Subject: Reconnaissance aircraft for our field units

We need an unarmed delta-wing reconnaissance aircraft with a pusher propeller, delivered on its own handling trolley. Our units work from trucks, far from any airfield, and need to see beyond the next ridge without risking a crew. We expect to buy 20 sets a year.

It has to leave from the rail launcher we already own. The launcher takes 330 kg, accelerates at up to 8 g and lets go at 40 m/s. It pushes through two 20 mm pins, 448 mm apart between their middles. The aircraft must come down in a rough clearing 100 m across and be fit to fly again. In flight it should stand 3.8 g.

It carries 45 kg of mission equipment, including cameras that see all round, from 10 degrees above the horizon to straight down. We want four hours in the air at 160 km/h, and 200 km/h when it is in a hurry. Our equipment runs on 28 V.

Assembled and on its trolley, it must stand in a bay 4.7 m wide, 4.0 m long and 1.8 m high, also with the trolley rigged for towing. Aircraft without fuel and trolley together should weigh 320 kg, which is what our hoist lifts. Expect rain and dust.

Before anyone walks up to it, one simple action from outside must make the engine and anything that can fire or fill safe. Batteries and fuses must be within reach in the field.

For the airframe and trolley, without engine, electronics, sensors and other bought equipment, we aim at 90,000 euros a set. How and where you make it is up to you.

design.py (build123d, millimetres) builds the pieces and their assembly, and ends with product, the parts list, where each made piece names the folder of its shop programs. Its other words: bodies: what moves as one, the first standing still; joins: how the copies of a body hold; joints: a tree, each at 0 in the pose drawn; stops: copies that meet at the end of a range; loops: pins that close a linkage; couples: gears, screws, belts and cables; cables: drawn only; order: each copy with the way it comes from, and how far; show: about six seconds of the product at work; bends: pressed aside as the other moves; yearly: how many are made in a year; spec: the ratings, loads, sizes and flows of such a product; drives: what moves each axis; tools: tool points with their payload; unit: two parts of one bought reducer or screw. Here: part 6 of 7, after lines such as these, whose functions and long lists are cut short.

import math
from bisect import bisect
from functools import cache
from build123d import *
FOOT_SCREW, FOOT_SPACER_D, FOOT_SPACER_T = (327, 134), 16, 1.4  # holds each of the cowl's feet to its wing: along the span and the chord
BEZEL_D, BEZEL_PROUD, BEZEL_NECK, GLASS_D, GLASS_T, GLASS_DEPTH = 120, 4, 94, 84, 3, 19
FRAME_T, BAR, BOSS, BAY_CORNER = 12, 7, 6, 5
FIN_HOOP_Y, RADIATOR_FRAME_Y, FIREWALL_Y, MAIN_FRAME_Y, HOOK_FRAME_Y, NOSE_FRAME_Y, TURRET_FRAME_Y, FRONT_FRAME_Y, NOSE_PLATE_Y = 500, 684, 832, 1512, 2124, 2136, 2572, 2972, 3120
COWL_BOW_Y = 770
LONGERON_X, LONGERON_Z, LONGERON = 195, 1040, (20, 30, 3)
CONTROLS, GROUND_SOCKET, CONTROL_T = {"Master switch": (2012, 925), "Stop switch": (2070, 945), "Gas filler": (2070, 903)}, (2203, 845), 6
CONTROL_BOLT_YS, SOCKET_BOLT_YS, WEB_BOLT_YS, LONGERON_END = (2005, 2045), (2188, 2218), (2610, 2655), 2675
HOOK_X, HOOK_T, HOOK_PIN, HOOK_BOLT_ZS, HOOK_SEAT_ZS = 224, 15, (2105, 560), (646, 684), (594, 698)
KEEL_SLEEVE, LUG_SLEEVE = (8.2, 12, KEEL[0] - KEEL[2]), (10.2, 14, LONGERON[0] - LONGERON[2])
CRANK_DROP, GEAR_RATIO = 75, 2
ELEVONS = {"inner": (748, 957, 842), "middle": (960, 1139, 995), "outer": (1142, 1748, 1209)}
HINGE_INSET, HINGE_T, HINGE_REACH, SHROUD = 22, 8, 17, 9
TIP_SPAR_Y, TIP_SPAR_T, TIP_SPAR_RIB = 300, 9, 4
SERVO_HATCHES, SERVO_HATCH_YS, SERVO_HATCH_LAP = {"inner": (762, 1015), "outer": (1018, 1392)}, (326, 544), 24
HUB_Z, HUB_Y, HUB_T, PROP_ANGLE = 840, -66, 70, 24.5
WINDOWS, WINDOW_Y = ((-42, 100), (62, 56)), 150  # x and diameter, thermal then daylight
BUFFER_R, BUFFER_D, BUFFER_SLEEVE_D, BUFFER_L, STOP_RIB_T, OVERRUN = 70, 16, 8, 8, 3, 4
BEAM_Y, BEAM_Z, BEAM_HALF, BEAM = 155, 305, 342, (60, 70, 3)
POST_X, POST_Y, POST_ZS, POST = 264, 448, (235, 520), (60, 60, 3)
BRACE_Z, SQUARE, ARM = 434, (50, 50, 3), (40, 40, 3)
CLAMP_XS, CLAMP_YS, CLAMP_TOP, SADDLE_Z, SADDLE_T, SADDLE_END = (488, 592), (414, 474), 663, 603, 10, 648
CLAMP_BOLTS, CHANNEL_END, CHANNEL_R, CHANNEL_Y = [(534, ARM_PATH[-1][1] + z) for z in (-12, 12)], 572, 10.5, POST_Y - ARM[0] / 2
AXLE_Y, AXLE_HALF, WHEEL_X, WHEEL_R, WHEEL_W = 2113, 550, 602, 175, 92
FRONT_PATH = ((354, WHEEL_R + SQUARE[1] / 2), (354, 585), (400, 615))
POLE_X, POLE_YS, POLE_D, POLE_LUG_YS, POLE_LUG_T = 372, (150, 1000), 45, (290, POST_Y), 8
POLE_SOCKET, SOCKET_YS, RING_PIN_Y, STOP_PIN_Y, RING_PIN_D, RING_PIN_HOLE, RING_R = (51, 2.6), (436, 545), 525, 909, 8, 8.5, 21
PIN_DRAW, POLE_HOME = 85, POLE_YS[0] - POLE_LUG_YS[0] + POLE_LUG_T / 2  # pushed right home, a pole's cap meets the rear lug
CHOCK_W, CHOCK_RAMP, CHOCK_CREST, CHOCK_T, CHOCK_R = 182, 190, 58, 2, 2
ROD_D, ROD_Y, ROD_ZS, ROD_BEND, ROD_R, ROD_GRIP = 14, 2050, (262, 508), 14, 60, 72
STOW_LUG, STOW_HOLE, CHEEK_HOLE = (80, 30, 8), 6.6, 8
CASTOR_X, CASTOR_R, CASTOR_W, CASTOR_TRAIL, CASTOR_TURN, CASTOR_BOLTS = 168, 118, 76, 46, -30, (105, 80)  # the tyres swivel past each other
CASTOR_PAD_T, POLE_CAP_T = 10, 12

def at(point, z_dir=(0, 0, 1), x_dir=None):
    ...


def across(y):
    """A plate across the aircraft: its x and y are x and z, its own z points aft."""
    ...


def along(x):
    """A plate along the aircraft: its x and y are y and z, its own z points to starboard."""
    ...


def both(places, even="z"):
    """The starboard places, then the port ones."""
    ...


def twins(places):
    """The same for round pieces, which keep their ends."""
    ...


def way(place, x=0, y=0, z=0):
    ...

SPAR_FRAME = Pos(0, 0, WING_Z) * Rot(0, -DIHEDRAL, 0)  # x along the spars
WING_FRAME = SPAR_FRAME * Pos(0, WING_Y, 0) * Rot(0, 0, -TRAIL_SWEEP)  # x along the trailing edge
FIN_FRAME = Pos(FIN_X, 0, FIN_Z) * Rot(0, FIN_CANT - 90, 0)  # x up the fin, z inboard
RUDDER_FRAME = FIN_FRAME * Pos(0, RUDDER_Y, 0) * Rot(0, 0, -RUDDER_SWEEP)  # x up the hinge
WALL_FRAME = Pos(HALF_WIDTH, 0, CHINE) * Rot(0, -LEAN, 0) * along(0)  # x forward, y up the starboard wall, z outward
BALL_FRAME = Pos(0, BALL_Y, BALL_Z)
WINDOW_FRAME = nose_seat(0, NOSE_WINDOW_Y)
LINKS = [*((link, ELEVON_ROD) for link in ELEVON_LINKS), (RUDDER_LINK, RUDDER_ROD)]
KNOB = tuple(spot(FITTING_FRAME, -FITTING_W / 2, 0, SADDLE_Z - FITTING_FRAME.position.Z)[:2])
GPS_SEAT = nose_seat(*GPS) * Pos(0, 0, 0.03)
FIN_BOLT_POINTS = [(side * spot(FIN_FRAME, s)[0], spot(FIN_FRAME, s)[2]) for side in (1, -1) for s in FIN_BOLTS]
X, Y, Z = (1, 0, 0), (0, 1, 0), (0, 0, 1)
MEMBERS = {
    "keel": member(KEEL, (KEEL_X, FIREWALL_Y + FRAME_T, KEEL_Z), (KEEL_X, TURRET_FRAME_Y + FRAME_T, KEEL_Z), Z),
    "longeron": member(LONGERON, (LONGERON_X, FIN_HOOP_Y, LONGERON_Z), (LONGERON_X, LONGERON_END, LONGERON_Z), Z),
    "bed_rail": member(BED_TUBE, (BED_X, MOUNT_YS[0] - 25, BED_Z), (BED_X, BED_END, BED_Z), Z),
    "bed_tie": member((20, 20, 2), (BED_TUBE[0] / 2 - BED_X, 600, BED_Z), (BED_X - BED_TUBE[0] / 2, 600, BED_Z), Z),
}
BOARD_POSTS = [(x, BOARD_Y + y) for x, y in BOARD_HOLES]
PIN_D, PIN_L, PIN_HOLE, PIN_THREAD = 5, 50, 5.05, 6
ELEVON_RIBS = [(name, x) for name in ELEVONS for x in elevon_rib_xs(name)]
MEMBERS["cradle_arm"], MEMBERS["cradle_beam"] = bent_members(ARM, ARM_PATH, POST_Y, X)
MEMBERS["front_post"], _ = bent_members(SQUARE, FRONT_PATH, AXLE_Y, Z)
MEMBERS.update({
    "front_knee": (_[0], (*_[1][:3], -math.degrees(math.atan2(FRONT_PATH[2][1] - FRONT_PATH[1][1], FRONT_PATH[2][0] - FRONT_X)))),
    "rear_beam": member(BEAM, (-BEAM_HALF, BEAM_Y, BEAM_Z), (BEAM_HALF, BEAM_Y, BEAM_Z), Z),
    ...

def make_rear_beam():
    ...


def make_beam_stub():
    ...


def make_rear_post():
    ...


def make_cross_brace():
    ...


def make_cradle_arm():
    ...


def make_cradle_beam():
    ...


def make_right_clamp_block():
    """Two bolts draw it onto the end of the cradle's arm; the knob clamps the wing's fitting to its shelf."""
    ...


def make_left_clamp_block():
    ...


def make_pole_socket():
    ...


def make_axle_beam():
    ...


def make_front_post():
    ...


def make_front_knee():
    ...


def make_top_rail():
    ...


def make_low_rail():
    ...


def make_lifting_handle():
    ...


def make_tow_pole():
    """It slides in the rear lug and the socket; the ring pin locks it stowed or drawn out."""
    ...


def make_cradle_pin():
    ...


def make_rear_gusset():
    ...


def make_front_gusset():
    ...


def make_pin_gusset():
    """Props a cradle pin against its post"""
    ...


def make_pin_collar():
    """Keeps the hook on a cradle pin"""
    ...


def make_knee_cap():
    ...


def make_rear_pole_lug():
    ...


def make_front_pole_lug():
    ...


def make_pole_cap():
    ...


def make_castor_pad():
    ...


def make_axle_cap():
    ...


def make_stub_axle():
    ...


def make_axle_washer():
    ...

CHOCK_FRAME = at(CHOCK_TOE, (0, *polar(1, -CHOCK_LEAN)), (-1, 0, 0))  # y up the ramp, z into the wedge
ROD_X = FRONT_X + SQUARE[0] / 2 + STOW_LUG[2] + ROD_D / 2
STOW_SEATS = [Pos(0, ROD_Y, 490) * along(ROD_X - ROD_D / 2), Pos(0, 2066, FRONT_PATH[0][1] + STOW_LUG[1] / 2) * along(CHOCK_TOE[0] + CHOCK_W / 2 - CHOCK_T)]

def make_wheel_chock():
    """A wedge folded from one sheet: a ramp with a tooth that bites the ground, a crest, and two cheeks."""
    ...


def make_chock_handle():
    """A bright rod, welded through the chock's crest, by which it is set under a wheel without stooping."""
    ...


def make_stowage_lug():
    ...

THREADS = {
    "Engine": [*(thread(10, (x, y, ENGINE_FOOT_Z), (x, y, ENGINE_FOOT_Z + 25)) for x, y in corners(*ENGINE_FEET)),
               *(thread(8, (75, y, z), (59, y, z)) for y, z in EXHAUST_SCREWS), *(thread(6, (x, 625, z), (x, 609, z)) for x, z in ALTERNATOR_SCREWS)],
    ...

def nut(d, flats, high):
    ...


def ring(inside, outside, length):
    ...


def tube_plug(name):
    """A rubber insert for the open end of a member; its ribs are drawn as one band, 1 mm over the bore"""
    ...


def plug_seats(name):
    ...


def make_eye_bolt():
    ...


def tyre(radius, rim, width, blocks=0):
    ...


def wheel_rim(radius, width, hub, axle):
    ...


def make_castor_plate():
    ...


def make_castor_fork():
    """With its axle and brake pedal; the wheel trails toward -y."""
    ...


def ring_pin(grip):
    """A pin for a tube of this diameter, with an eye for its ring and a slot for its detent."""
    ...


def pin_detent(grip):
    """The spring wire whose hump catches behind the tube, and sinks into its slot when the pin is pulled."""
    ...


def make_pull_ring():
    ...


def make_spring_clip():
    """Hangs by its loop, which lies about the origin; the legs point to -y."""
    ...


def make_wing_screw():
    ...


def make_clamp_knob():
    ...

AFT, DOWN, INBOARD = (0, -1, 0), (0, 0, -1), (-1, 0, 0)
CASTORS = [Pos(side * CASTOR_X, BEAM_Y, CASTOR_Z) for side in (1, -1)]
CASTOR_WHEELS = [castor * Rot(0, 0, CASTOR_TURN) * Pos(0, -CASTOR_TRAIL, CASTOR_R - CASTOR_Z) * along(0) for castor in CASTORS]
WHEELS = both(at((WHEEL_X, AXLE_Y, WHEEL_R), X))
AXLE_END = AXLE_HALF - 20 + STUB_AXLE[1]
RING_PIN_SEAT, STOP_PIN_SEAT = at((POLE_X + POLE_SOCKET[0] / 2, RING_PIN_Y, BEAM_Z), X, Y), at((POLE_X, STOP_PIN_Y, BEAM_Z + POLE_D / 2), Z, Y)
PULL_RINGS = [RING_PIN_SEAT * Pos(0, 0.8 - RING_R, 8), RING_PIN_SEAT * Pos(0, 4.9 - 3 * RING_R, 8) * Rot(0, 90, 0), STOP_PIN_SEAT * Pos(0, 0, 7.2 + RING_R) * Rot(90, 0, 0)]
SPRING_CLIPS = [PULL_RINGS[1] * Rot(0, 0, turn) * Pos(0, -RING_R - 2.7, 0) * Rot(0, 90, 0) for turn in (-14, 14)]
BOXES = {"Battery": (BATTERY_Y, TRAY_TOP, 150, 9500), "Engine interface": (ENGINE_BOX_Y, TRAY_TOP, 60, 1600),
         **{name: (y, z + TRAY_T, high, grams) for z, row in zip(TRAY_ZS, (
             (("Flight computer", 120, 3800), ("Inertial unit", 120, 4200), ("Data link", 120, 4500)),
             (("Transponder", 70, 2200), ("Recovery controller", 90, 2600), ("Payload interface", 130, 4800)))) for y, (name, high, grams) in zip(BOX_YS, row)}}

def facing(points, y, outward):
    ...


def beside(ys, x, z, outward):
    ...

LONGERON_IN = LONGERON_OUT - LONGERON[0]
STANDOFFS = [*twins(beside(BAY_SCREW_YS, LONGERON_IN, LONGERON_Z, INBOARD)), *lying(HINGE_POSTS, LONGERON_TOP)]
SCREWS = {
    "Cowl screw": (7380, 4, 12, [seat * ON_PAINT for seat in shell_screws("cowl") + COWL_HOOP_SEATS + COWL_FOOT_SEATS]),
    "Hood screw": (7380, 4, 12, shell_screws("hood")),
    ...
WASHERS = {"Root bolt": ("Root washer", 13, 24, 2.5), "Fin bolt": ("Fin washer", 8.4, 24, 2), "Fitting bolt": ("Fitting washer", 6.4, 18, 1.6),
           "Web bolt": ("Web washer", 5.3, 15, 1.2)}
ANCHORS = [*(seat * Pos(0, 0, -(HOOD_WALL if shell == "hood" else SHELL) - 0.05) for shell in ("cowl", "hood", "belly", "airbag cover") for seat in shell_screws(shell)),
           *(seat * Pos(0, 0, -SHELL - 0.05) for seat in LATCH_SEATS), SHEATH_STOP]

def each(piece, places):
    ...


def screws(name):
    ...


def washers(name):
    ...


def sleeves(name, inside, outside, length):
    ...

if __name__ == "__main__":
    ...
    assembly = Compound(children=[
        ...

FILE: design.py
        BALL_FRAME * at((WINDOWS[0][0], WINDOW_Y, 0), Y) * ring(0, WINDOWS[0][1], 4),  # Thermal window-1
        BALL_FRAME * at((WINDOWS[1][0], WINDOW_Y, 0), Y) * ring(0, WINDOWS[1][1], 4),  # Daylight window-1
        MEMBERS["rear_beam"][0] * make_rear_beam(),  # Rear beam-1
        MEMBERS["cross_brace"][0] * make_cross_brace(),  # Cross brace-1
        MEMBERS["axle_beam"][0] * make_axle_beam(),  # Axle beam-1
        *each(make_beam_stub(), both(MEMBERS["beam_stub"][0], "y")),  # Beam stub
        *each(make_rear_post(), both(MEMBERS["rear_post"][0], "y")),  # Rear post
        *each(make_cradle_arm(), both(MEMBERS["cradle_arm"][0], "y")),  # Cradle arm
        *each(make_cradle_beam(), both(MEMBERS["cradle_beam"][0], "y")),  # Cradle beam
        Location() * make_right_clamp_block(),  # Right clamp block-1
        Location() * make_left_clamp_block(),  # Left clamp block-1
        *screws("Clamp bolt"),  # Clamp bolt
        *each(nut(6, 10, 5.2), twins(facing(CLAMP_BOLTS, POST_Y + ARM[0] / 2, Y))),  # Clamp nut
        *each(make_front_post(), both(MEMBERS["front_post"][0], "y")),  # Front post
        *each(make_front_knee(), both(MEMBERS["front_knee"][0], "y")),  # Front knee
        *each(make_top_rail(), both(MEMBERS["top_rail"][0], "y")),  # Top rail
        *each(make_low_rail(), both(MEMBERS["low_rail"][0], "y")),  # Low rail
        *each(make_lifting_handle(), both(MEMBERS["lifting_handle"][0], "y")),  # Lifting handle
        *each(make_tow_pole(), both(MEMBERS["tow_pole"][0], "y")),  # Tow pole
        *each(make_cradle_pin(), both(MEMBERS["cradle_pin"][0], "y")),  # Cradle pin
        *each(make_pole_socket(), both(MEMBERS["pole_socket"][0], "y")),  # Pole socket
        *each(make_rear_gusset(), both(along(POST_X + 18))),  # Rear gusset
        *each(make_front_gusset(), both(along(POST_X))),  # Front gusset
        *each(make_knee_cap(), both(Pos(0, AXLE_Y, FRONT_PATH[2][1]) * along(FRONT_PATH[2][0] + 2))),  # Knee cap
        *each(ring(11, 34, 3), twins(at((*KNOB, SADDLE_Z - SADDLE_T), DOWN))),  # Knob washer
        *each(make_clamp_knob(), twins(at((*KNOB, SADDLE_Z - SADDLE_T - 3), DOWN))),  # Clamp knob
        *each(make_pin_gusset(), both(across(HOOK_PIN[0]))),  # Pin gusset
        *each(make_pin_collar(), both(MEMBERS["cradle_pin"][0] * Pos(0, 0, -2))),  # Pin collar
        *each(make_rear_pole_lug(), both(Pos(0, 0, BEAM_Z) * across(POLE_LUG_YS[0]))),  # Rear pole lug
        *each(make_front_pole_lug(), both(Pos(0, 0, BEAM_Z) * across(POLE_LUG_YS[1]))),  # Front pole lug
        *each(make_pole_cap(), both(Pos(POLE_X, 0, BEAM_Z) * across(POLE_YS[0] - POLE_CAP_T / 2))),  # Pole cap
        *each(make_eye_bolt(), twins(Pos(POLE_X, 0, BEAM_Z) * across(POLE_YS[0] - POLE_CAP_T))),  # Towing eye
        *each(tube_plug("Handle plug"), plug_seats("Handle plug")),  # Handle plug
        *each(tube_plug("Pole plug"), plug_seats("Pole plug")),  # Pole plug
        *each(tube_plug("Post plug"), plug_seats("Post plug")),  # Post plug
        *each(tube_plug("Beam plug"), plug_seats("Beam plug")),  # Beam plug
        *each(tube_plug("Rail plug"), plug_seats("Rail plug")),  # Rail plug
        *each(ring_pin(POLE_SOCKET[0]), twins(RING_PIN_SEAT)),  # Ring pin
        *each(pin_detent(POLE_SOCKET[0]), twins(RING_PIN_SEAT)),  # Ring pin detent
        *each(ring_pin(POLE_D), twins(STOP_PIN_SEAT)),  # Stop pin
        *each(pin_detent(POLE_D), twins(STOP_PIN_SEAT)),  # Stop pin detent
        *each(make_pull_ring(), both(PULL_RINGS[0])),  # Pull ring
        *each(make_pull_ring(), both(PULL_RINGS[1])),  # Clip ring
        *each(make_pull_ring(), both(PULL_RINGS[2])),  # Stop pin ring
        *each(make_spring_clip(), both(SPRING_CLIPS)),  # Spring clip
        *each(make_castor_pad(), [castor * Pos(0, 0, CASTOR_PAD_T / 2) for castor in CASTORS]),  # Castor pad
        *each(make_castor_plate(), CASTORS),  # Castor plate
        *each(make_castor_fork(), [castor * Rot(0, 0, CASTOR_TURN) for castor in CASTORS]),  # Castor fork
        *each(wheel_rim(60, 56, CASTOR_W + 7.6, 20.1), CASTOR_WHEELS),  # Castor rim
        *each(tyre(CASTOR_R, 60, CASTOR_W, 36), CASTOR_WHEELS),  # Castor tyre
        *each(make_axle_cap(), both(Pos(0, AXLE_Y, WHEEL_R) * along(AXLE_HALF + 4))),  # Axle cap
        *each(make_stub_axle(), twins(at((AXLE_HALF - 20, AXLE_Y, WHEEL_R), X))),  # Stub axle
        *each(make_axle_washer(), both(at((AXLE_END + 2, AXLE_Y, WHEEL_R), X))),  # Axle washer
        *each(wheel_rim(104, 66, 2 * (WHEEL_X - AXLE_HALF - 8) - 0.8, 25.1), WHEELS),  # Wheel rim
        *each(tyre(WHEEL_R, 104, WHEEL_W), WHEELS),  # Wheel tyre
        CHOCK_FRAME * make_wheel_chock(),  # Wheel chock-1
        Pos(ROD_X, ROD_Y, 0) * make_chock_handle(),  # Chock handle-1
        *each(make_stowage_lug(), [seat * Pos(0, 0, -STOW_LUG[2] / 2) for seat in STOW_SEATS]),  # Stowage lug
        *each(make_wing_screw(), [seat * Pos(0, 0, z) for seat, z in zip(STOW_SEATS, (ROD_D, CHOCK_T))]),  # Wing screw
        *screws("Cowl screw"),  # Cowl screw
        *screws("Hood screw"),  # Hood screw
        *screws("Belly screw"),  # Belly screw
        *screws("Airbag cover screw"),  # Airbag cover screw
        *screws("Stiffener screw"),  # Stiffener screw
        *screws("Panel screw"),  # Panel screw
        *screws("Roof screw"),  # Roof screw
        *screws("Hinge screw"),  # Hinge screw
        *screws("Hinge post screw"),  # Hinge post screw
        *screws("Bay post screw"),  # Bay post screw
        *screws("Bay screw"),  # Bay screw
        *screws("Control plate screw"),  # Control plate screw
        *screws("Socket screw"),  # Socket screw
        *screws("Web bolt"),  # Web bolt

        *screws("Lug bolt"),  # Lug bolt
        *screws("Lug cross bolt"),  # Lug cross bolt
        *screws("Cleat bolt"),  # Cleat bolt
        *screws("Keel bolt"),  # Keel bolt
        *sleeves("Keel bolt", *KEEL_SLEEVE),  # Keel sleeve
        *sleeves("Lug cross bolt", *LUG_SLEEVE),  # Lug sleeve
        *screws("Hoop bolt"),  # Hoop bolt
        *screws("Bearer bolt"),  # Bearer bolt
        *screws("Arm screw"),  # Arm screw
        *screws("Fin cover screw"),  # Fin cover screw
        *screws("Purge screw"),  # Purge screw
        *washers("Web bolt"),  # Web washer
        *each(nut(5, 8, 4.7), twins(beside(WEB_BOLT_YS, LONGERON_IN, LONGERON_Z, INBOARD))),  # Web nut
        *screws("Hatch screw"),  # Hatch screw
        *screws("Box screw"),  # Box screw
        *screws("Board screw"),  # Board screw
        *screws("Bottle screw"),  # Bottle screw
        *screws("Front airbag screw"),  # Front airbag screw
        *screws("Hook bolt"),  # Hook bolt
        *screws("Nose camera screw"),  # Nose camera screw
        *screws("Bed bolt"),  # Bed bolt
        *screws("Engine bolt"),  # Engine bolt
        *screws("Exhaust bolt"),  # Exhaust bolt
        *screws("Alternator screw"),  # Alternator screw
        *screws("Firewall screw"),  # Firewall screw
        *screws("Radiator screw"),  # Radiator screw
        *screws("Throttle screw"),  # Throttle screw
        *screws("Propeller bolt"),  # Propeller bolt
        *washers("Root bolt"),  # Root washer
        *washers("Fin bolt"),  # Fin washer
        *washers("Fitting bolt"),  # Fitting washer
        *screws("Root bolt"),  # Root bolt
        *screws("Elevon servo screw"),  # Elevon servo screw
        *screws("Rudder servo screw"),  # Rudder servo screw
        *screws("Crank screw"),  # Crank screw
        *screws("Rod end bolt"),  # Rod end bolt
        *screws("Fitting bolt"),  # Fitting bolt
        *screws("Wing airbag screw"),  # Wing airbag screw
        *screws("Lamp screw"),  # Lamp screw
        *screws("Fin bolt"),  # Fin bolt
        *screws("Tie screw"),  # Tie screw
        *screws("Deck screw"),  # Deck screw
        *screws("Pan cap screw"),  # Pan cap screw
        *screws("Bearing clamp screw"),  # Bearing clamp screw
        *screws("Encoder screw"),  # Encoder screw
        *screws("Slip ring screw"),  # Slip ring screw
        *screws("Yoke screw"),  # Yoke screw
        *screws("Cheek screw"),  # Cheek screw
        *screws("Cover screw"),  # Cover screw
        *screws("Trunnion screw"),  # Trunnion screw
        *screws("Buffer screw"),  # Buffer screw
        *screws("Bench screw"),  # Bench screw
        *screws("Camera screw"),  # Camera screw
        *screws("Gyro screw"),  # Gyro screw
        *screws("Ball cap screw"),  # Ball cap screw
        *screws("Castor bolt"),  # Castor bolt
        *screws("Axle bolt"),  # Axle bolt
    ])


# ================================================================ pieces
GREEN, OLIVE, GREY = "#5c7d46 paint", "#2f4527 paint", "#b9bcc2 paint"


def sided(*names):
    return [f"{side} {name}" for side in ("Right", "Left") for name in names]


RIBS = [f"{name} rib" for name in ("Root", "Support", "Inner servo", "Middle servo", "Outer servo", "Outer", "Lamp", "Tip")]
MADE = (
    ("aluminium 6061-T4", GREEN, ["Cowl", "Centre shell", "Parachute hatch", "Service panel", "Power panel", "Payload panel", "Panel rim",
                                  *sided("inner top skin", "outer top skin", "fin inner skin", "fin outer skin")]),
    ("aluminium 6061-T4", GREY, ["Airbag cover", "Belly fairing", *sided("inner bottom skin", "outer bottom skin")]),
    ("PA6", GREEN, ["Nose hood"]),
    ("PA12", GREY, sided("airbag lid", "inner servo hatch", "outer servo hatch")),
    ("PA12", GREEN, ["Cowl blister", "Window bezel", "Linkage blister", *sided("inlet duct", "fin plate", "front tip", "rear tip", "fin shoe", "servo cover", "tie plate")]),
    ("aluminium A356", "#d5d7dc paint", ["Yoke cheek", "Cheek cover", "Ball body", "Ball cap"]),
    ("PA12", "black paint", ["Probe boot", "Hatch handle", *sided("radiator shroud")]),
    ("ABS", "black plastic", ["Rub pad"]),
    ("resin", "clear", ["Landing light lens"]),
    ("HDPE", "white plastic", ["Fuel tank"]),
    ("foam", "white plastic", ["Hatch core"]),
    ("FR4", "green plastic", ["Distribution board"]),
    ("aluminium 6061-T6", "aluminium", ["Radiator frame", "Cowl bow", "Nose web", "Bay floor", "Bay end", "Airbag rib", "Firewall", "Main frame", "Turret frame", "Front frame",
                                        *RIBS, "Wing hinge spar", "Tip spar", "Fin hinge spar", "Fin servo rib", "Elevon rib"]),
    ("aluminium 6061-T6", GREY, ["Hook frame", "Nose frame"]),
    ("aluminium 6061-T6", GREEN, ["Fin tip rib", "Elevon end rib"]),
    ("aluminium 6061-T4", GREEN, ["Inner elevon", "Middle elevon", "Outer elevon", "Rudder port skin", "Rudder starboard skin"]),
    ("PA12", GREEN, ["Lower rudder frame", "Upper rudder frame"]),
    ("aluminium 6061-T6", "black paint", sided("clamp block")),
    ("beech", "beech", ["Rear propeller half", "Front propeller half"]),
    ("aluminium 7075-T6", "aluminium", ["Rear carry through", "Main carry through", "Launch beam", "Turret deck", *sided("main spar", "rear spar"), "Fin spar", "Hinge arm", "Horn", "Servo crank",
                                        "Rudder arm", "Front riser lug", "Aft riser lug", "Airbag bearer", "Rib strap"]),
    ("aluminium 7075-T6", "black paint", ["Support fitting"]),
    ("aluminium 7075-T6", "#3b3566 paint", ["Propeller plate"]),
    ("aluminium 6061-T6", "aluminium", ["Service doubler", "Power doubler", "Payload doubler", "Wall stiffener", "Anchor block", "Nose plate", "Keel", "Longeron",
                                        "Floor tray", "Avionics tray", "Engine plate", "Tie backing", "Elevon pushrod", "Rudder pushrod", "Pan housing",
                                        "Pan cap", "Pan shaft", "Bearing clamp", "Slip ring plate", "Yoke plate", "Tilt housing", "Trunnion", "Optical bench",
                                        "Fin hoop", "Keel cleat", "Hinge backing", "Antenna block", "Control plate", "Socket plate"]),
    ("aluminium 6061-T6", GREEN, ["Panel washer"]),
    ("aluminium 6061-T6", OLIVE, ["Tie rod"]),
    ("aluminium 5052-H32", "aluminium", ["Parachute bay", "Hatch inner skin"]),
    ("stainless steel 304", "stainless steel", ["Firewall facing", "Chock handle"]),
    ("structural steel S355", "zinc steel", ["Launch hook", "Axle washer"]),
    ("structural steel S355", "black paint", ["Bed rail", "Bed web", "Bed tie", "Bed foot", "Mount pad", "Bed lug", "Belly post"]),
    ("structural steel S355", OLIVE, ["Cradle pin"]),
    ("mild steel S235", OLIVE, ["Rear beam", "Cross brace", "Axle beam", "Beam stub", "Rear post", "Cradle arm", "Cradle beam", "Pole socket", "Front post", "Front knee",
                                "Top rail", "Low rail", "Lifting handle", "Tow pole", "Rear gusset", "Front gusset", "Knee cap", "Stowage lug",
                                "Rear pole lug", "Front pole lug", "Pole cap", "Castor pad", "Axle cap", "Stub axle", "Wheel chock", "Pin gusset", "Pin collar"]),
)
ENGINE = "two-cylinder liquid-cooled two-stroke engine 580 cm3 48 kW with 2:1 gearbox"
BIG_SERVO, SMALL_SERVO = "brushless servo actuator 28 V 17 N m with position sensor", "sealed servo actuator 28 V 6 N m with position sensor"
PAN_MOTOR, TILT_MOTOR = "frameless torque motor 100 x 20 28 V 2 N m", "frameless torque motor 76 x 8 28 V 0.6 N m"
CASTOR, WHEEL = "braked swivel castor with pneumatic tyre 236 x 76", "ball-bearing wheel with pneumatic tyre 350 x 92"
SPRING_HINGE, LATCH = "spring-open hinge 50 mm, 1.4 N m when shut, with 100 degree stop", "electric bolt latch actuator 28 V 20 W 100 N"
FILLER, OUTLET = "vented filler cap 40 with expanding FKM seal", "push-in tank outlet 14 with FKM grommet"
EXHAUST, ALTERNATOR = "two-into-one exhaust with silencer and insulating jacket", "flange alternator 28 V 1500 W with regulator and hexagon quill"
BUFFER = f"bonded rubber buffer {BUFFER_D} x {BUFFER_L} on a steel sleeve for M5"
PROBE, ARMING = "heated air data probe 28 V 30 W with keyed plug and coupling sleeve", "pull-pin safety switch 28 V 5 A, three poles, with streamer"
RING_PIN, STOP_PIN = "ring-detent pin 8 x 51 with two pull rings and spare clips", "ring-detent pin 8 x 45 with pull ring"
# What it is sold as, finish, grams
BOUGHT = {
    "Engine": (ENGINE, "aluminium", 24500), "Cylinder head": (ENGINE, "#2a62b8 paint", 2600), "Crankshaft": (ENGINE, "steel", 9500),
    "Propeller shaft": (ENGINE, "blackened steel", 2700), "Carburettor": (ENGINE, "aluminium", 1050), "Ignition box": (ENGINE, "black plastic", 450),
    "Exhaust": (EXHAUST, "blackened steel", 5100), "Exhaust jacket": (EXHAUST, "stainless steel", 500),
    "Alternator": (ALTERNATOR, "aluminium", 2700), "Alternator rotor": (ALTERNATOR, "steel", 1900),
    "Fuel valve": ("normally closed fuel solenoid valve 28 V 8 W with drain cock", "aluminium", 260), "Filler collar": ("NBR foam collar for a 60 mm neck", "black rubber", 15),
    "Master switch": ("locking toggle switch 28 V 5 A with M12 bush", "black plastic", 40), "Stop switch": ("red locking toggle switch 28 V 5 A with M12 bush", "red plastic", 40),
    "Gas filler": ("gas filling valve with M12 bush", "brass", 60), "Ground socket": ("keyed flange socket for ground power and data, 28 V 30 A", "#55603f paint", 50),
    "Backup cell": ("sealed plug-in backup cell for the recovery controller", "black plastic", 90),
    "Arming switch": (ARMING, "black plastic", 20), "Safety pin": (ARMING, "#a01c2c paint", 10),
    "Standoff": ("round aluminium standoff 19 x 30, M5 female", "aluminium", 21), "Cover nut": ("bond-on anchor nut M3", "stainless steel", 2),
    "Hinge pin": (f"screw-in hinge pin {PIN_D} x {PIN_L} with hexagon socket and pre-applied thread lock", "stainless steel", 8),
    "Rudder pin": (f"screw-in hinge pin {PIN_D} x {PIN_L} with hexagon socket, thread-forming for plastics", "stainless steel", 8),
    "Web washer": ("large washer ISO 7093 M5", "zinc steel", 1.5), "Knob washer": ("extra large washer ISO 7094 M10", "zinc steel", 19),
    "Keel sleeve": ("steel spacer sleeve 8.2 x 12 x 28", "zinc steel", 13), "Lug sleeve": ("steel spacer sleeve 10.2 x 14 x 17", "zinc steel", 10),
    "Engine mount": ("rubber mount 60 x 25 with two M10 x 28 studs", "black rubber", 200), "Radiator": ("aluminium radiator 160 x 228 x 72", "black paint", 1500),
    "Expansion tank": ("coolant expansion tank with pressure cap", "aluminium", 450), "Overflow bottle": ("coolant overflow bottle 0.3 l", "white plastic", 120),
    "Fuel pump": ("pneumatic fuel pump with filter", "aluminium", 300), "Filler cap": (FILLER, "aluminium", 95), "Filler seal": (FILLER, "black rubber", 15),
    "Tank outlet": (OUTLET, "brass", 23), "Tank grommet": (OUTLET, "black rubber", 2), "Tank strap": ("webbing strap 35 with buckle", "black fabric", 140),
    **{name: (f"{name.lower()} 28 V 40 W in a shielded case", "dark grey paint", box[3]) for name, box in BOXES.items()},
    "Battery": ("sealed lead-acid battery 24 V 12 Ah with master contactor, 30 A breaker and 100 A starter fuse", "black plastic", BOXES["Battery"][3]),
    "Board spacer": ("hexagon spacer M3 x 10 male-female", "brass", 2), "Wing plug": ("keyed circular plug and socket, 19 poles", "#55603f paint", 70),
    "Gas bottle": ("composite gas bottle 2 l with solenoid valve 28 V", "dark grey paint", 2900), "Bottle clamp": ("band clamp 116 with foot", "stainless steel", 160),
    "Parachute": ("packed recovery parachute with sprung pilot chute and ground release", "#c9a063 fabric", 19000),
    **{name: ("packed landing airbag in its container", "#77775f fabric", 3300) for name in ("Front airbag",)},
    "Right wing airbag": ("packed starboard wing airbag in its container", "#77775f fabric", 3300), "Left wing airbag": ("packed port wing airbag in its container", "#77775f fabric", 3300),
    "Fin washer": ("large washer ISO 7093 M8", "zinc steel", 6), "Fitting washer": ("large washer ISO 7093 M6", "zinc steel", 3),
    "Airbag cover screw": ("nylon button screw M4 x 12", "white plastic", 0.3),  # the filling airbag shears them and throws the cover off
    "Tank pad": ("rigid foam pad 70 x 220 x 36", "dark grey plastic", 45), "Tail plug": ("keyed circular plug and socket, 19 poles", "#55603f paint", 70),
    "Front tank pad": ("rigid foam pad 240 x 140 x 22", "dark grey plastic", 60), "Cowl spacer": (f"aluminium spacer washer 4.3 x {FOOT_SPACER_D} x {FOOT_SPACER_T}", "aluminium", 0.7),
    "Tilt buffer": (BUFFER, "black rubber", 1.4), "Tilt buffer sleeve": (BUFFER, "stainless steel", 2),
    "Towing eye": ("towing eye M12 x 24", "zinc steel", 150),
    "Hatch hinge base": (SPRING_HINGE, "blackened steel", 65), "Hatch hinge leaf": (SPRING_HINGE, "blackened steel", 60),
    "Hatch latch": (LATCH, OLIVE, 140), "Latch bolt": (LATCH, "stainless steel", 30),
    "Whip antenna": ("UHF whip antenna with M8 bush and SMA jack", "white paint", 60), "Stub antenna": ("transponder stub antenna on an SMA bulkhead jack", "stainless steel", 25),
    "Stub nut": ("SMA jam nut 1/4-36", "stainless steel", 1),
    "Satellite antenna": ("GPS patch antenna with M8 stud", "dark grey plastic", 70),
    "Air data probe": (PROBE, "stainless steel", 360), "Probe sleeve": (PROBE, "black paint", 90), "Probe socket": ("keyed flange socket M12, 8 poles", "stainless steel", 35),
    "Nose camera": ("fixed video camera 28 V 4 W", "black paint", 300),
    "Nose window": (f"glass disc {GLASS_D} x {GLASS_T}", "clear", 48), "Thermal window": ("germanium window 100 x 4", "#20242c plastic", 165), "Daylight window": ("glass disc 56 x 4", "clear", 25),
    "Position light": ("LED position light 28 V 3 W", "chrome", 40), "Strobe": ("LED strobe 28 V 3 W", "white plastic", 10),
    "Beacon": ("LED beacon 28 V 3 W", "chrome", 35), "Landing lamp": ("LED landing lamp 28 V 10 W", "chrome", 160),
    "Elevon servo": (BIG_SERVO, "black paint", 1365), "Elevon servo shaft": (BIG_SERVO, "steel", 35),
    "Small servo": (SMALL_SERVO, "black paint", 335), "Small servo shaft": (SMALL_SERVO, "steel", 35),
    "Rod end": ("rod end M5 male", "stainless steel", 10), "Rod end ball": ("rod end M5 male", "stainless steel", 4), "Hinge bush": (f"PTFE-lined bush {PIN_D} x 7 x {HINGE_T}", "bronze", 1),
    "Lower pan bearing inner": ("ball bearing 6010-2RS", "steel", 110), "Lower pan bearing outer": ("ball bearing 6010-2RS", "steel", 150),
    "Upper pan bearing inner": ("ball bearing 6008-2RS", "steel", 80), "Upper pan bearing outer": ("ball bearing 6008-2RS", "steel", 110),
    "Pan stator": (PAN_MOTOR, "copper", 450), "Pan rotor": (PAN_MOTOR, "steel", 300), "Tilt stator": (TILT_MOTOR, "copper", 125), "Tilt rotor": (TILT_MOTOR, "steel", 80),
    "Pan encoder": ("absolute ring encoder 84", "black plastic", 45), "Pan encoder ring": ("absolute ring encoder 84", "steel", 30),
    "Tilt encoder": ("absolute ring encoder 76", "black plastic", 30), "Tilt encoder ring": ("absolute ring encoder 76", "steel", 30),
    "Slip ring": ("capsule slip ring 22, 24 ways", "black plastic", 35), "Slip ring rotor": ("capsule slip ring 22, 24 ways", "black plastic", 10),
    "Thermal camera": ("thermal camera 28 V 25 W", "black paint", 2600), "Daylight camera": ("daylight zoom camera 28 V 6 W", "black paint", 800), "Gyro": ("three-axis rate gyro", "aluminium", 350),
    "Clamp knob": ("star knob 50 with stud M10 x 25", "black plastic", 60), "Wing screw": ("long-necked wing screw M6 x 22", "stainless steel", 68),
    "Ring pin": (RING_PIN, "stainless steel", 42), "Ring pin detent": (RING_PIN, "stainless steel", 0.1), "Pull ring": (RING_PIN, "stainless steel", 13),
    "Clip ring": (RING_PIN, "stainless steel", 13), "Spring clip": (RING_PIN, "stainless steel", 5),
    "Stop pin": (STOP_PIN, "stainless steel", 40), "Stop pin detent": (STOP_PIN, "stainless steel", 0.1), "Stop pin ring": (STOP_PIN, "stainless steel", 13),
    "Rib grommet": ("push-in grommet 24 x 9", "black rubber", 4), "Frame grommet": ("push-in grommet 24 x 24", "black rubber", 8),
    "Beam plug": ("ribbed rubber tube insert 60 x 70 x 3", "#2f4527 rubber", 18), "Rail plug": ("ribbed rubber tube insert 25 x 25 x 2", "black rubber", 3),
    "Handle plug": ("ribbed rubber tube insert 25 x 2", "#2f4527 rubber", 3), "Pole plug": ("ribbed rubber tube insert 45 x 2", "#2f4527 rubber", 8), "Post plug": ("ribbed rubber tube insert 60 x 60 x 3", "#2f4527 rubber", 15),
    "Castor plate": (CASTOR, OLIVE, 950), "Castor fork": (CASTOR, "#4a6a3c paint", 1700), "Castor rim": (CASTOR, "#4a6a3c paint", 700), "Castor tyre": (CASTOR, "#3a393c rubber", 900),
    "Wheel rim": (WHEEL, "#4a6a3c paint", 2100), "Wheel tyre": (WHEEL, "#3a393c rubber", 2000),
}
STANDARD = {"Hatch nut": "ISO4032 M4", "Mount nut": "ISO4032 M10", "Beacon nut": "ISO4032 M8", "Antenna nut": "ISO4032 M8",
            "Web nut": "ISO4032 M5", "Clamp nut": "ISO4032 M6", "Tie pin": "ISO2338 4x20", "Root washer": "ISO7089 M12", "Rod nut": "ISO4032 M5",
            "Tilt bearing inner": "BEARING 6805", "Tilt bearing outer": "BEARING 6805",
            **{name: f"ISO{standard} M{diameter}x{length}" for name, (standard, diameter, length, _) in SCREWS.items() if name not in BOUGHT}}
pieces = {
    **{name: {"folder": name.lower().replace(" ", "_"), "material": material, "finish": finish} for material, finish, names in MADE for name in names},
    **{name: {"bought": sold_as, "finish": finish, "grams": grams, "threads": THREADS.get(name, [])} for name, (sold_as, finish, grams) in BOUGHT.items()},
    **{name: {"bought": sold_as} for name, sold_as in STANDARD.items()},
}
for name in ("Ring pin detent", "Stop pin detent"):
    pieces[name]["flexible"] = True


# ================================================================ joins and order of assembly
# Every metal thread gets locking compound; the propeller bolts are also wired in pairs.
# The airframe is anodised and bonded with toughened epoxy in jigs.
joins = []


def of(name, *numbers):
    return [f"{name}-{number}" for number in numbers or (1,)]


def lot(name, count, index=1):
    """The index-th run of so many copies."""
    return of(name, *range(count * (index - 1) + 1, count * index + 1))


def put(copies, source=None, travel=60, **held):
    """One step; glue=, weld=, press= and the like name what its copies are joined to."""
    copies = [copies] if isinstance(copies, str) else copies
    for kind, others in held.items():
        joins.extend([copy, other, kind] for copy in copies for other in ([others] if isinstance(others, str) else others))
    return {"put": copies, "from": list(source), "travel": travel} if source else {"put": copies}


def fasten(name, count=None, index=1):
    """Steps that drive a run of screws, each along its own axis."""
    _, _, length, seats = SCREWS[name]
    steps = {}
    for copy in lot(name, count or len(seats), index):
        steps.setdefault(tuple(way(seats[int(copy.rpartition("-")[2]) - 1], z=1)), []).append(copy)
    under = [put([copy.replace(name, WASHERS[name][0]) for copy in copies], source, 5) for source, copies in steps.items() if name in WASHERS]
    return under + [put(copies, source, length + 2) for source, copies in steps.items()]


def aside(name, steps, source, travel=60):
    """Builds a group aside and puts it in: from one side, or along a path."""
    return [{"group": name, "steps": steps}, {"put": [f"@{name}"], "path": source} if isinstance(source[0], (list, tuple)) else put(f"@{name}", source, travel)]


def join(kind, copy, *others):
    joins.extend([copy, other, kind] for other in others)


SURFACES = ("Inner elevon", "Middle elevon", "Outer elevon", "Rudder")


def surface_copies(n, k):
    """The skins of control surface k on side n, its ribs or frames from the root, and those of them that hold the horn."""
    if k == 3:
        frames = [f"{end} rudder frame-{n}" for end in ("Lower", "Upper")]
        return [f"Rudder {face} skin-{n}" for face in ("port", "starboard")], frames, frames[:1]
    ribs = [copy for copy, (name, _) in zip(lot("Elevon rib", len(ELEVON_RIBS), n), ELEVON_RIBS) if name == list(ELEVONS)[k]]
    first, last = lot("Elevon end rib", 2, 3 * (n - 1) + k + 1)
    return [f"{SURFACES[k]}-{n}"], [first, *ribs, last], ribs[1:3]


def linkage(n, k):
    """The copies of linkage k (three elevons, then the rudder) on side n (1 is starboard)."""
    i = 4 * (n - 1) + k + 1
    servo, rod, number = ("Small servo", "Rudder pushrod", n) if k == 3 else ("Elevon servo", "Elevon pushrod", 3 * (n - 1) + k + 1)
    return {"name": f"{('right', 'left')[n - 1]} {SURFACES[k].lower()}", "number": number, "index": i, **dict(zip(("skins", "ribs", "horn ribs"), surface_copies(n, k))),
            "servo": f"{servo}-{number}", "shaft": f"{servo} shaft-{number}", "rod": f"{rod}-{number}", "horn": f"Horn-{i}", "crank": f"Servo crank-{i}",
            "arms": lot("Rudder arm" if k == 3 else "Hinge arm", 2, number), "pins": lot("Rudder pin" if k == 3 else "Hinge pin", 2, number),
            **{key: lot(name, 2, i) for key, name in (("backings", "Hinge backing"), ("bushes", "Hinge bush"), ("ends", "Rod end"), ("nuts", "Rod nut"), ("balls", "Rod end ball"), ("bolts", "Rod end bolt"))}}


def on_side(n, vector):
    return [vector[0] * (3 - 2 * n), *vector[1:]]


def linkage_steps(n, k, rib, spar, open_side):
    """Fits a servo on its rib, hangs the surface and joins the two by the pushrod."""
    c, link = linkage(n, k), LINKS[k][0]
    to_servo, from_servo, aft, forward, up = (on_side(n, way(link, *v)) for v in (X, INBOARD, AFT, Y, Z))
    pin_ways = (to_servo, from_servo) if k == 3 else (from_servo, to_servo)
    if k == 3:
        surface = [put(c["ribs"][0]), put(c["ribs"][1], from_servo, glue=c["ribs"][0]),
                   *(put(skin, way(both(RUDDER_FRAME)[n - 1], z=side), glue=c["ribs"]) for skin, side in zip(c["skins"], (1, -1)))]
    else:
        surface = [put(c["skins"]), *(put(copy, to_servo, 620, glue=c["skins"]) for copy in c["ribs"])]
    return [
        *aside(f"{c['name']} servo", [put(rib), put([c["servo"], c["shaft"]], to_servo), *fasten("Rudder servo screw" if k == 3 else "Elevon servo screw", 4, c["number"]),
                                      put(c["crank"], from_servo), *fasten("Crank screw", 1, c["index"])], open_side, 250),
        *aside(c["name"], [*surface, put(c["horn"], up, glue=c["horn ribs"]),
                           *(step for arm, bush, pin, source in zip(c["arms"], c["bushes"], c["pins"], pin_ways)
                             for step in (*aside(f"bushed {arm.lower()}", [put(arm), put(bush, to_servo, press=arm)], forward), put(pin, source, 70)))], aft),
        put(c["backings"], forward, 12, glue=spar), *fasten("Arm screw", 2, c["index"]),
        *aside(f"{c['name']} rod", [put(c["rod"]), *(step for end, ball, lock, source, shank in zip(c["ends"], c["balls"], c["nuts"], (aft, forward), (forward, aft))
                                                     for step in aside(f"locked {end.lower()}", [put([end, ball]), put(lock, shank)], source))], up),
        *fasten("Rod end bolt", 2, c["index"]),
    ]


def wing_steps(n):
    side = ("Right", "Left")[n - 1]
    up, down, out, inboard, forward = (on_side(n, way(WING_FRAME, *v)) for v in (Z, DOWN, X, INBOARD, Y))
    ribs, bag_rib = [f"{rib}-{n}" for rib in RIBS], f"Airbag rib-{n}"
    main_spar, rear_spar, tip_spar, hinge_spar = f"{side} main spar-1", f"{side} rear spar-1", f"Tip spar-{n}", f"Wing hinge spar-{n}"
    inner, outer, inner_top, outer_top = (f"{side} {panel} {face} skin-1" for face in ("bottom", "top") for panel in ("inner", "outer"))
    join("glue", inner, bag_rib, *ribs[:3])
    join("glue", outer, *ribs[2:])
    join("glue", hinge_spar, bag_rib, *ribs[:7])
    join("glue", rear_spar, *ribs[2:6])
    join("glue", tip_spar, *ribs[TIP_SPAR_RIB:])
    anchors = [f"Anchor block-{len(ANCHORS) + 9 * (n - 1) + k}" for k in range(1, 10)]
    join("glue", inner_top, inner, *ribs[:3], bag_rib, main_spar, rear_spar, hinge_spar)
    return [
        put(inner), put(outer, out, glue=inner), put([rear_spar, hinge_spar], up, 250, glue=[inner, outer]), put(main_spar, up, 250, glue=inner),
        put(lot("Airbag bearer", 2, n), up, 250), *fasten("Bearer bolt", 8, n), put(tip_spar, up, 250, glue=outer),
        put(ribs[5:], up, 250), put(anchors[:2], up, glue=inner), put(anchors[2:8], up, glue=outer),
        *([put("Landing lamp-1", up), *fasten("Lamp screw")] if n == 1 else []),
        *(step for k in (2, 1, 0) for step in linkage_steps(n, k, ribs[k + 2], hinge_spar, up)),
        put([*ribs[:2], bag_rib], up, 250, glue=[main_spar, rear_spar]), put(f"Wing plug-{n}", inboard, glue=ribs[0]), put(f"Rib grommet-{n}", inboard, press=ribs[0]),
        put(f"Support fitting-{n}", down), *fasten("Fitting bolt", 2, n), put(f"Rib strap-{n}", forward, 70), *fasten("Strap bolt", 4, n),
        *aside(f"inner top skin {n}", [put(inner_top), put(anchors[8], down, glue=inner_top), put(f"Cowl spacer-{n}", up, glue=inner_top)], up, 200),
        put(outer_top, up, 200, glue=[outer, *ribs[2:], rear_spar, hinge_spar]),
        *([put("Landing light lens-1", forward, 120, glue=[outer, outer_top])] if n == 1 else []),
        put(lot("Linkage blister", 3, n)[0], up, glue=inner_top), put(lot("Linkage blister", 3, n)[1:], up, glue=outer_top), put(lot("Rub pad", 2, n), down, glue=inner),
        put(f"{side} front tip-1", out, glue=ribs[7]), put(f"{side} rear tip-1", out, glue=[ribs[7], f"{side} front tip-1"]),
        put([f"{side} {name} servo hatch-1" for name in SERVO_HATCHES], down), *fasten("Servo hatch screw", 8, n),
        *aside(f"airbag {n}", [put(f"{side} wing airbag-1"), put(f"{side} airbag lid-1", down, glue=f"{side} wing airbag-1")], down, 150), *fasten("Wing airbag screw", 4, n),
        put(f"Position light-{n}", forward, glue=f"{side} front tip-1"), put(f"Strobe-{n}", up, glue=f"{side} rear tip-1"),
    ]


def fin_steps(n):
    side = ("Right", "Left")[n - 1]
    up, down, inward, outward = (on_side(n, way(FIN_FRAME, *v)) for v in (X, INBOARD, Z, DOWN))
    outer, inner, shoe = f"{side} fin outer skin-1", f"{side} fin inner skin-1", f"{side} fin shoe-1"
    spar, hinge_spar, rib, tip = (f"Fin {name}-{n}" for name in ("spar", "hinge spar", "servo rib", "tip rib"))
    for skin in (outer, inner):
        join("glue", skin, shoe, spar, hinge_spar, rib, tip)
    return aside(f"{side.lower()} fin", [
        put(outer), put(lot("Cover nut", 8, n), inward, glue=outer), *aside(f"{side.lower()} fin root", [put(shoe), put(spar, up, 160, glue=shoe)], inward), put(hinge_spar, inward),
        *linkage_steps(n, 3, rib, hinge_spar, inward),
        *aside(f"{side.lower()} fin tip", [put(tip), put(f"Beacon-{n}", up), put(f"Beacon nut-{n}", down)], inward),
        *aside(f"{side.lower()} fin lid", [put(inner), put(f"Tie backing-{n}", outward, glue=inner)], inward),
        put([f"{side} servo cover-1", f"{side} fin plate-1"], outward), *fasten("Fin cover screw", 8, n)], up, 200)


def box_steps(*names):
    return [step for name in names for step in (put(f"{name}-1", Z, 450), *fasten("Box screw", 4, list(BOXES).index(name) + 1))]


KEELS, LONGERONS = of("Keel", 1, 2), of("Longeron", 1, 2)
FRAME_YS = {"Radiator frame-1": RADIATOR_FRAME_Y, "Cowl bow-1": COWL_BOW_Y, "Firewall-1": FIREWALL_Y, "Main frame-1": MAIN_FRAME_Y, "Hook frame-1": HOOK_FRAME_Y,
            "Nose frame-1": NOSE_FRAME_Y, "Turret frame-1": TURRET_FRAME_Y, "Front frame-1": FRONT_FRAME_Y}


def frame_steps():
    join("glue", "Main frame-1", *KEELS, *LONGERONS)
    join("glue", "Radiator frame-1", *LONGERONS)
    join("press", "Fuel tank-1", "Tank grommet-1", "Filler seal-1")  # both rubbers are squeezed by a sixth
    return [
        put("Firewall-1"), put("Firewall facing-1", AFT, glue="Firewall-1"),
        *aside("rear carry through", [put("Rear carry through-1", glue="Firewall-1"), put("Aft riser lug-1", Y), *fasten("Lug bolt", 3, 3)], Y),
        put(KEELS, Y, glue="Rear carry through-1"), put(LONGERONS, Y, 400, glue="Firewall-1"),
        *aside("tank", [put("Fuel tank-1"), put(["Tank outlet-1", "Tank grommet-1"], AFT), put("Filler collar-1", Z, press="Fuel tank-1")], [(0, 25, 0), (0, 0, 500)]),
        put(of("Tank pad", 1, 2), Z, 320, glue="Firewall-1"),
        {**put(of("Tank strap", 1, 2), tie=["Fuel tank-1", *KEELS]), "in_place": "tied"},
        *aside("main frame", [put("Main carry through-1"), put(of("Front riser lug", 1, 2), AFT), *fasten("Lug bolt", 6),
                              put("Front tank pad-1", AFT, glue="Main carry through-1"), put("Main frame-1", Y, glue="Main carry through-1")], Y, 1250),
        put("Lug sleeve-1", X), put("Lug sleeve-2", INBOARD), *fasten("Lug cross bolt"),  # these set the main frame's station; its glue is injected afterwards
        put("Floor tray-1", Z, 500, glue=KEELS), *box_steps("Battery", "Engine interface"),
        put(lot("Board spacer", len(BOARD_POSTS)), Z), put("Distribution board-1", Z), *fasten("Board screw"),
        *aside("bottle", [put("Gas bottle-1"), put("Bottle clamp-1", X, 120, clamp="Gas bottle-1"), put("Bottle clamp-2", INBOARD, 120, clamp="Gas bottle-1")], Z, 500),
        *fasten("Bottle screw"),
        put("Hook frame-1", Y, 600, glue=KEELS + LONGERONS), put("Nose frame-1", Y, 600, glue=["Hook frame-1", *KEELS, *LONGERONS]),
        put("Frame grommet-1", AFT, 30, press=["Nose frame-1", "Hook frame-1"]),
        *aside("launch beam", [put("Launch beam-1", glue=["Nose frame-1", *KEELS]), put(of("Keel cleat", 1, 2), Y), *fasten("Cleat bolt")], Y, 500),
        put(lot("Keel sleeve", 3), INBOARD), put(lot("Keel sleeve", 3, 2), X), *fasten("Keel bolt"), put(of("Launch hook", 1, 2), AFT), *fasten("Hook bolt"),
        *(put(f"Standoff-{k}", way(seat, z=1)) for k, seat in enumerate(STANDOFFS, 1)), *fasten("Bay post screw"), *fasten("Hinge post screw"),
        *aside("controls", [put("Control plate-1"), put([f"{name}-1" for name in CONTROLS], INBOARD)], X),
        *aside("ground socket", [put("Socket plate-1"), put("Ground socket-1", INBOARD), *fasten("Socket screw", 2),
                                 put("Backup cell-1", X), *fasten("Socket screw", 2, 3)], X), *fasten("Control plate screw"),
        put("Avionics tray-1", Y, 500, glue="Nose frame-1"), put("Front airbag-1", DOWN, 200), *fasten("Front airbag screw"),
        *box_steps("Flight computer", "Inertial unit", "Data link"),
        put("Avionics tray-2", Y, 500, glue="Nose frame-1"), *box_steps("Transponder", "Recovery controller", "Payload interface"),
        put("Turret frame-1", Y, 150, glue=[*KEELS, *LONGERONS, *of("Avionics tray", 1, 2)]),
        put("Turret deck-1", Y, glue="Turret frame-1"), *(put(f"Nose web-{n}", Y, 450, glue=["Turret frame-1", "Turret deck-1", f"Longeron-{n}"]) for n in (1, 2)),
        *fasten("Web bolt"), put(lot("Web nut", 2), INBOARD), put(lot("Web nut", 2, 2), X), put("Front frame-1", Y, glue=["Turret deck-1", *of("Nose web", 1, 2)]),
        put(["Fuel pump-1", "Overflow bottle-1", "Fuel valve-1"], AFT), *fasten("Firewall screw"), put("Cowl bow-1", AFT, 350, glue=LONGERONS),
        *aside("cooler", [put("Radiator frame-1"), put([*of("Radiator", 1, 2), "Expansion tank-1"], Y), *fasten("Radiator screw"),
                          put(["Small servo-3", "Small servo shaft-3"], Y), *fasten("Throttle screw"), put(of("Tail plug", 1, 2), AFT, glue="Radiator frame-1"),
                          put("Servo crank-9", AFT), *fasten("Crank screw", 1, 9),
                          *(put(f"{name}-1", Y, glue=f"Radiator-{n}") for n, name in enumerate(sided("radiator shroud"), 1))], AFT, 380),
        *(put(f"Anchor block-{k}", way(seat, z=1), glue=min(FRAME_YS, key=lambda name: abs(FRAME_YS[name] + FRAME_T / 2 - seat.position.Y))) for k, seat in enumerate(ANCHORS, 1)),
        put("Antenna block-1", Z, glue="Longeron-1"), put("Antenna block-2", Z, glue="Nose frame-1"),
    ]


def engine_steps():
    bed = [put("Bed tie-1")]
    for n in (1, 2):
        rail = f"Bed rail-{n}"
        bed += [put(rail, on_side(n, X), weld="Bed tie-1"), put(f"Bed foot-{n}", Y, weld=rail),
                put(f"Bed web-{n}", on_side(n, X), weld=[rail, f"Bed foot-{n}"]), put(of("Mount pad", n, n + 2), Z, weld=rail),
                put(f"Bed lug-{n}", on_side(n, X), weld=[rail, f"Bed web-{n}"]), put(f"Belly post-{n}", DOWN, weld=rail)]
    bed += [put(f"Rail plug-{n}", AFT, press=f"Bed rail-{n}") for n in (1, 2)]
    unit = ["Engine-1", "Cylinder head-1", "Crankshaft-1", "Propeller shaft-1", *of("Carburettor", 1, 2), *of("Ignition box", 1, 2)]
    return [
        *aside("engine bed", bed, AFT, 200), *fasten("Bed bolt"), put("Fin hoop-1", AFT, 300, glue=LONGERONS), *fasten("Hoop bolt"), put(lot("Engine mount", 4), Z),
        *aside("engine", [put("Engine plate-1"), put(unit, Z), *fasten("Engine bolt"), put(["Alternator-1", "Alternator rotor-1"], Y), *fasten("Alternator screw")], [(0, 0, 29), (0, -600, 0)]),
        put(lot("Mount nut", 4), Z, 22), put(["Exhaust-1", "Exhaust jacket-1"], AFT, 600), *fasten("Exhaust bolt"),
    ]


def bearing(name, n=1):
    return [f"{name} bearing inner-{n}", f"{name} bearing outer-{n}"]


def turret_steps():
    for name, shaft, housing, n in (("Lower pan", "Pan shaft", "Pan housing", 1), ("Upper pan", "Pan shaft", "Pan cap", 1), ("Tilt", "Trunnion", "Tilt housing", 1), ("Tilt", "Trunnion", "Tilt housing", 2)):
        for race, seat in zip(bearing(name, n), (shaft, housing)):
            join("press", race, f"{seat}-{n}")
    pan = [put("Pan housing-1"), put(bearing("Lower pan"), DOWN), put("Pan stator-1", Z, glue="Pan housing-1"), put("Pan shaft-1", DOWN, 80),
           put("Pan rotor-1", Z, glue="Pan shaft-1"), put("Pan cap-1", Z), *fasten("Pan cap screw"), put(bearing("Upper pan"), Z),
           put("Bearing clamp-1", Z), *fasten("Bearing clamp screw"), put("Pan encoder ring-1", Z, glue="Bearing clamp-1"), put("Pan encoder-1", Z),
           put("Slip ring plate-1", Z), *fasten("Encoder screw"), put(["Slip ring-1", "Slip ring rotor-1"], Z), *fasten("Slip ring screw")]
    join("glue", "Slip ring rotor-1", "Pan shaft-1")
    ball = [put("Ball body-1"), put("Trunnion-1", X), put("Trunnion-2", INBOARD), *fasten("Trunnion screw"), put(["Tilt buffer-1", "Tilt buffer sleeve-1"], X), *fasten("Buffer screw"),
            *aside("cameras", [put("Optical bench-1"), put("Gyro-1", AFT), *fasten("Gyro screw"), put(["Thermal camera-1", "Daylight camera-1"], Y), *fasten("Camera screw")], Y, 250),
            *fasten("Bench screw"), *aside("ball cap", [put("Ball cap-1"), put(["Thermal window-1", "Daylight window-1"], Y, glue="Ball cap-1")], Y, 120), *fasten("Ball cap screw")]
    for n, fixed, moving in ((1, "Tilt stator-1", "Tilt rotor-1"), (2, "Tilt encoder-1", "Tilt encoder ring-1")):
        out, cheek, housing = on_side(n, X), f"Yoke cheek-{n}", f"Tilt housing-{n}"
        ball += [*aside(f"cheek {n}", [put(cheek), *fasten("Purge screw", 2, n), put(housing, out, glue=cheek), put(bearing("Tilt", n), on_side(n, INBOARD))], out),
                 put(fixed, out, glue=housing), put(moving, out, glue=f"Trunnion-{n}"), put(f"Cheek cover-{n}", out), *fasten("Cover screw", 6, n)]
    return [*aside("pan drive", pan, Z, 120), *fasten("Deck screw"), put("Yoke plate-1", DOWN, 200), *fasten("Yoke screw"), *aside("ball", ball, DOWN, 250), *fasten("Cheek screw")]


def shell_steps():
    shell, hood = "Centre shell-1", "Nose hood-1"
    join("glue", shell, "Firewall-1", "Main frame-1", "Hook frame-1")
    hatch = [put("Parachute hatch-1"), put("Hatch core-1", DOWN, glue="Parachute hatch-1"), put("Hatch inner skin-1", DOWN, glue="Hatch core-1"),
             *(put([f"Hatch hinge base-{n}", f"Hatch hinge leaf-{n}"], Z) for n in (1, 2)),
             put(["Hatch handle-1", "Stub antenna-1"], Z), *fasten("Hatch screw"), put([*lot("Hatch nut", 6), "Stub nut-1"], DOWN)]
    bay = [put("Parachute bay-1"), put("Bay floor-1", Z, 260, glue="Parachute bay-1"), put(of("Bay end", 1, 2), Z, 260, glue=["Parachute bay-1", "Bay floor-1"])]
    sensors = [put("Nose plate-1", glue=hood), put("Nose camera-1", Y), *fasten("Nose camera screw"), put("Probe socket-1", AFT), *fasten("Socket screw", 2, 2)]
    return [
        *aside("centre shell", [put(shell), put(["Wall stiffener-1", "Service doubler-1"], INBOARD, glue=shell), put("Wall stiffener-2", X, glue=shell), *fasten("Stiffener screw")], Z, 450),
        *({**put(f"{side} inlet duct-1", glue=shell), "path": [[0, 40, 0], [400 * v for v in on_side(n, way(WALL_FRAME, y=-1))]]} for n, side in ((1, "Right"), (2, "Left"))),
        put(["Filler cap-1", "Filler seal-1"], Z), *aside("bay", bay, Z, 300), *fasten("Bay screw"), put("Parachute-1", Z, 300, rests="Bay floor-1"),
        *aside("hatch", hatch, Z), *fasten("Hinge screw"), put(["Hatch latch-1", "Latch bolt-1"], Z), *fasten("Roof screw"),
        *aside("hood", [put(hood), *aside("nose sensors", sensors, AFT, 1150), put(["Power doubler-1", "Payload doubler-1"], INBOARD, glue=hood), put("Panel rim-1", X, glue=hood),
                        put("Arming switch-1", way(WALL_FRAME, z=-1)),
                        put("Window bezel-1", way(WINDOW_FRAME, z=1), glue=hood), put("Nose window-1", way(WINDOW_FRAME, z=1), glue="Window bezel-1"),
                        put("Probe boot-1", Y, 100, glue=hood), put("Satellite antenna-1", way(GPS_SEAT, z=1)), put("Antenna nut-1", way(GPS_SEAT, z=-1))], Y, 900),
        *fasten("Hood screw"), put("Airbag cover-1", DOWN, 200), *fasten("Airbag cover screw"), put(["Air data probe-1", "Probe sleeve-1"], Y, 260), put(of("Whip antenna", 1, 2), Z),
        put(["Service panel-1", "Power panel-1", "Payload panel-1"], way(WALL_FRAME, z=1)), put(lot("Panel washer", 3), way(WALL_FRAME, z=1)), *fasten("Panel screw"),
        put("Safety pin-1", way(WALL_FRAME, z=1)),
    ]


def tail_steps():
    tie = [put("Tie rod-1"), *(step for n, side in ((1, "Right"), (2, "Left"))
                               for step in (put(f"{side} tie plate-1", on_side(n, X)), put(f"Tie pin-{n}", AFT, glue=f"{side} tie plate-1")))]
    return [
        *aside("cowl", [put("Cowl-1"), put("Cowl blister-1", X, glue="Cowl-1")], Z, 450), *fasten("Cowl screw"),
        *fin_steps(1), *fin_steps(2),
        *({"put": [f"Fin {name}-{k}"], "path": [(0, -30, 0), (math.copysign(105, x) - x, 0, 985 - z), (0, -450, 0)]}  # through the open tail, beside the cylinder head
          for k, (x, z) in enumerate(FIN_BOLT_POINTS, 1) for name in ("washer", "bolt")),
        *aside("tie rod", tie, Z, 200), *fasten("Tie screw"),
        put("Belly fairing-1", DOWN, 300), *fasten("Belly screw"),
        put("Front propeller half-1", AFT, 130), put("Rear propeller half-1", AFT), put("Propeller plate-1", AFT), *fasten("Propeller bolt"),
    ]


def pole_copies(n):
    return [f"{name}-{n}" for name in ("Tow pole", "Pole cap", "Towing eye", "Pole plug")]


def pin_copies(n):
    return {"ring pin": [f"Ring pin-{n}", f"Ring pin detent-{n}", f"Pull ring-{n}", f"Clip ring-{n}", *lot("Spring clip", 2, n)],
            "stop pin": [f"Stop pin-{n}", f"Stop pin detent-{n}", f"Stop pin ring-{n}"]}


def trolley_steps():
    """MIG welds throughout."""
    steps = [put("Rear beam-1"), put(of("Castor pad", 1, 2), DOWN, weld="Rear beam-1"), put(of("Beam stub", 1, 2), Y, weld="Rear beam-1")]

    def weld_pair(name, source, *onto, travel=60):
        steps.extend(put(f"{name}-{n}", on_side(n, source), travel, weld=[other if "-" in other else f"{other}-{n}" for other in onto]) for n in (1, 2))

    weld_pair("Rear post", Y, "Beam stub")
    steps.append(put("Cross brace-1", Y, weld=of("Rear post", 1, 2)))
    weld_pair("Low rail", Y, "Rear post")
    steps.append(put("Axle beam-1", Y, weld=of("Low rail", 1, 2)))
    weld_pair("Front post", Z, "Axle beam-1")
    weld_pair("Top rail", X, "Rear post", "Front post")
    weld_pair("Rear gusset", X, "Beam stub", "Rear post")
    weld_pair("Front gusset", X, "Low rail", "Rear post")
    for name, onto in (("Cradle arm", "Rear post"), ("Cradle beam", "Cradle arm"), ("Front knee", "Front post"), ("Knee cap", "Front knee"),
                       ("Lifting handle", "Knee cap"), ("Rear pole lug", "Beam stub"), ("Front pole lug", "Rear post")):
        weld_pair(name, X, onto, travel=120)
    for n in (1, 2):  # the stub is welded behind its cap, clear of the wheel's hub
        steps += aside(f"axle end {n}", [put(f"Axle cap-{n}"), put(f"Stub axle-{n}", on_side(n, X), weld=f"Axle cap-{n}")], on_side(n, X))
        join("weld", f"Axle cap-{n}", "Axle beam-1")
    weld_pair("Cradle pin", INBOARD, "Front post")
    weld_pair("Pin gusset", Y, "Cradle pin", "Front post")
    weld_pair("Pin collar", INBOARD, "Cradle pin")
    weld_pair("Pole socket", Y, "Front pole lug")
    steps += [put("Stowage lug-1", X, weld="Front post-1"), put("Stowage lug-2", Z, weld="Axle beam-1"),
              *aside("chock", [put("Wheel chock-1"), put("Chock handle-1", Z, weld="Wheel chock-1")], AFT, 120), put(of("Wing screw", 1, 2), X, 24)]
    for n in (1, 2):
        pole, cap, eye, plug = pole_copies(n)
        join("linked", f"Pull ring-{n}", f"Ring pin-{n}", f"Clip ring-{n}")
        join("linked", f"Clip ring-{n}", *lot("Spring clip", 2, n))
        join("linked", f"Stop pin ring-{n}", f"Stop pin-{n}")
        steps += [put([f"Castor {part}-{n}" for part in ("plate", "fork", "rim", "tyre")], DOWN),
                  *({"put": lot("Castor bolt", 2, 2 * n - k), "path": [(0, 0, -16.2), (160 * k - 80, 0, 0)]} for k in (1, 0)),
                  put([f"Wheel rim-{n}", f"Wheel tyre-{n}"], on_side(n, X), 120), put(f"Axle washer-{n}", on_side(n, X)),
                  *aside(f"pole {n}", [put(pole), put(cap, AFT, weld=pole), put(eye, AFT), put(plug, Y, press=pole)], AFT, 900),
                  put(pin_copies(n)["ring pin"], on_side(n, X), PIN_DRAW), put(pin_copies(n)["stop pin"], Z, PIN_DRAW),
                  put(f"Handle plug-{n}", on_side(n, X), press=f"Lifting handle-{n}"), put(f"Beam plug-{n}", on_side(n, X), press="Rear beam-1"),
                  *(put(copy, source, press=f"Rear post-{n}") for copy, source in zip(lot("Post plug", 2, n), (Z, DOWN))),
                  put(f"{sided('clamp block')[n - 1]}-1", AFT), *fasten("Clamp bolt", 2, n), put(lot("Clamp nut", 2, n), Y)]
    return [*aside("trolley", [*steps, *fasten("Axle bolt")], [(0, -34, 0), (0, 0, -350)]), put(of("Knob washer", 1, 2), DOWN), put(of("Clamp knob", 1, 2), DOWN)]


order = [
    *frame_steps(), *engine_steps(), *turret_steps(), *shell_steps(),
    *(step for n in (1, 2) for step in aside(f"wing {n}", wing_steps(n), on_side(n, way(SPAR_FRAME, 1)), 250)), *fasten("Root bolt"),
    *tail_steps(), *trolley_steps(),
]

# ================================================================ bodies, joints and drives
bodies, joints, loops, drives, stops, bends = {"airframe": []}, [], [], [], [], []


def hinge(name, copies, point, axis, on="airframe", **words):
    bodies[name] = copies
    joints.append({"name": name, "type": "hinge", "on": on, "moves": name, "at": list(point), "axis": list(axis), **words})


def drive(joint, fixed, moving, rated, peak, speed):
    drives.append({"joint": joint, "by": [fixed, moving], "rated": rated, "peak": peak, "speed": speed})


def all_of(*names):
    return [copy for name in names for copy in (lot(name, len(SCREWS[name][3])) if name in SCREWS else of(name))]


hinge("propeller", all_of("Propeller shaft", "Front propeller half", "Rear propeller half", "Propeller plate", "Propeller bolt"), (0, 120, HUB_Z), Y)
hinge("crankshaft", ["Crankshaft-1", "Alternator rotor-1"], (0, 250, HUB_Z - CRANK_DROP), Y)
drive("propeller", "Engine-1", "Crankshaft-1", 140, 150, 19500)  # 48 kW at 3250 rpm
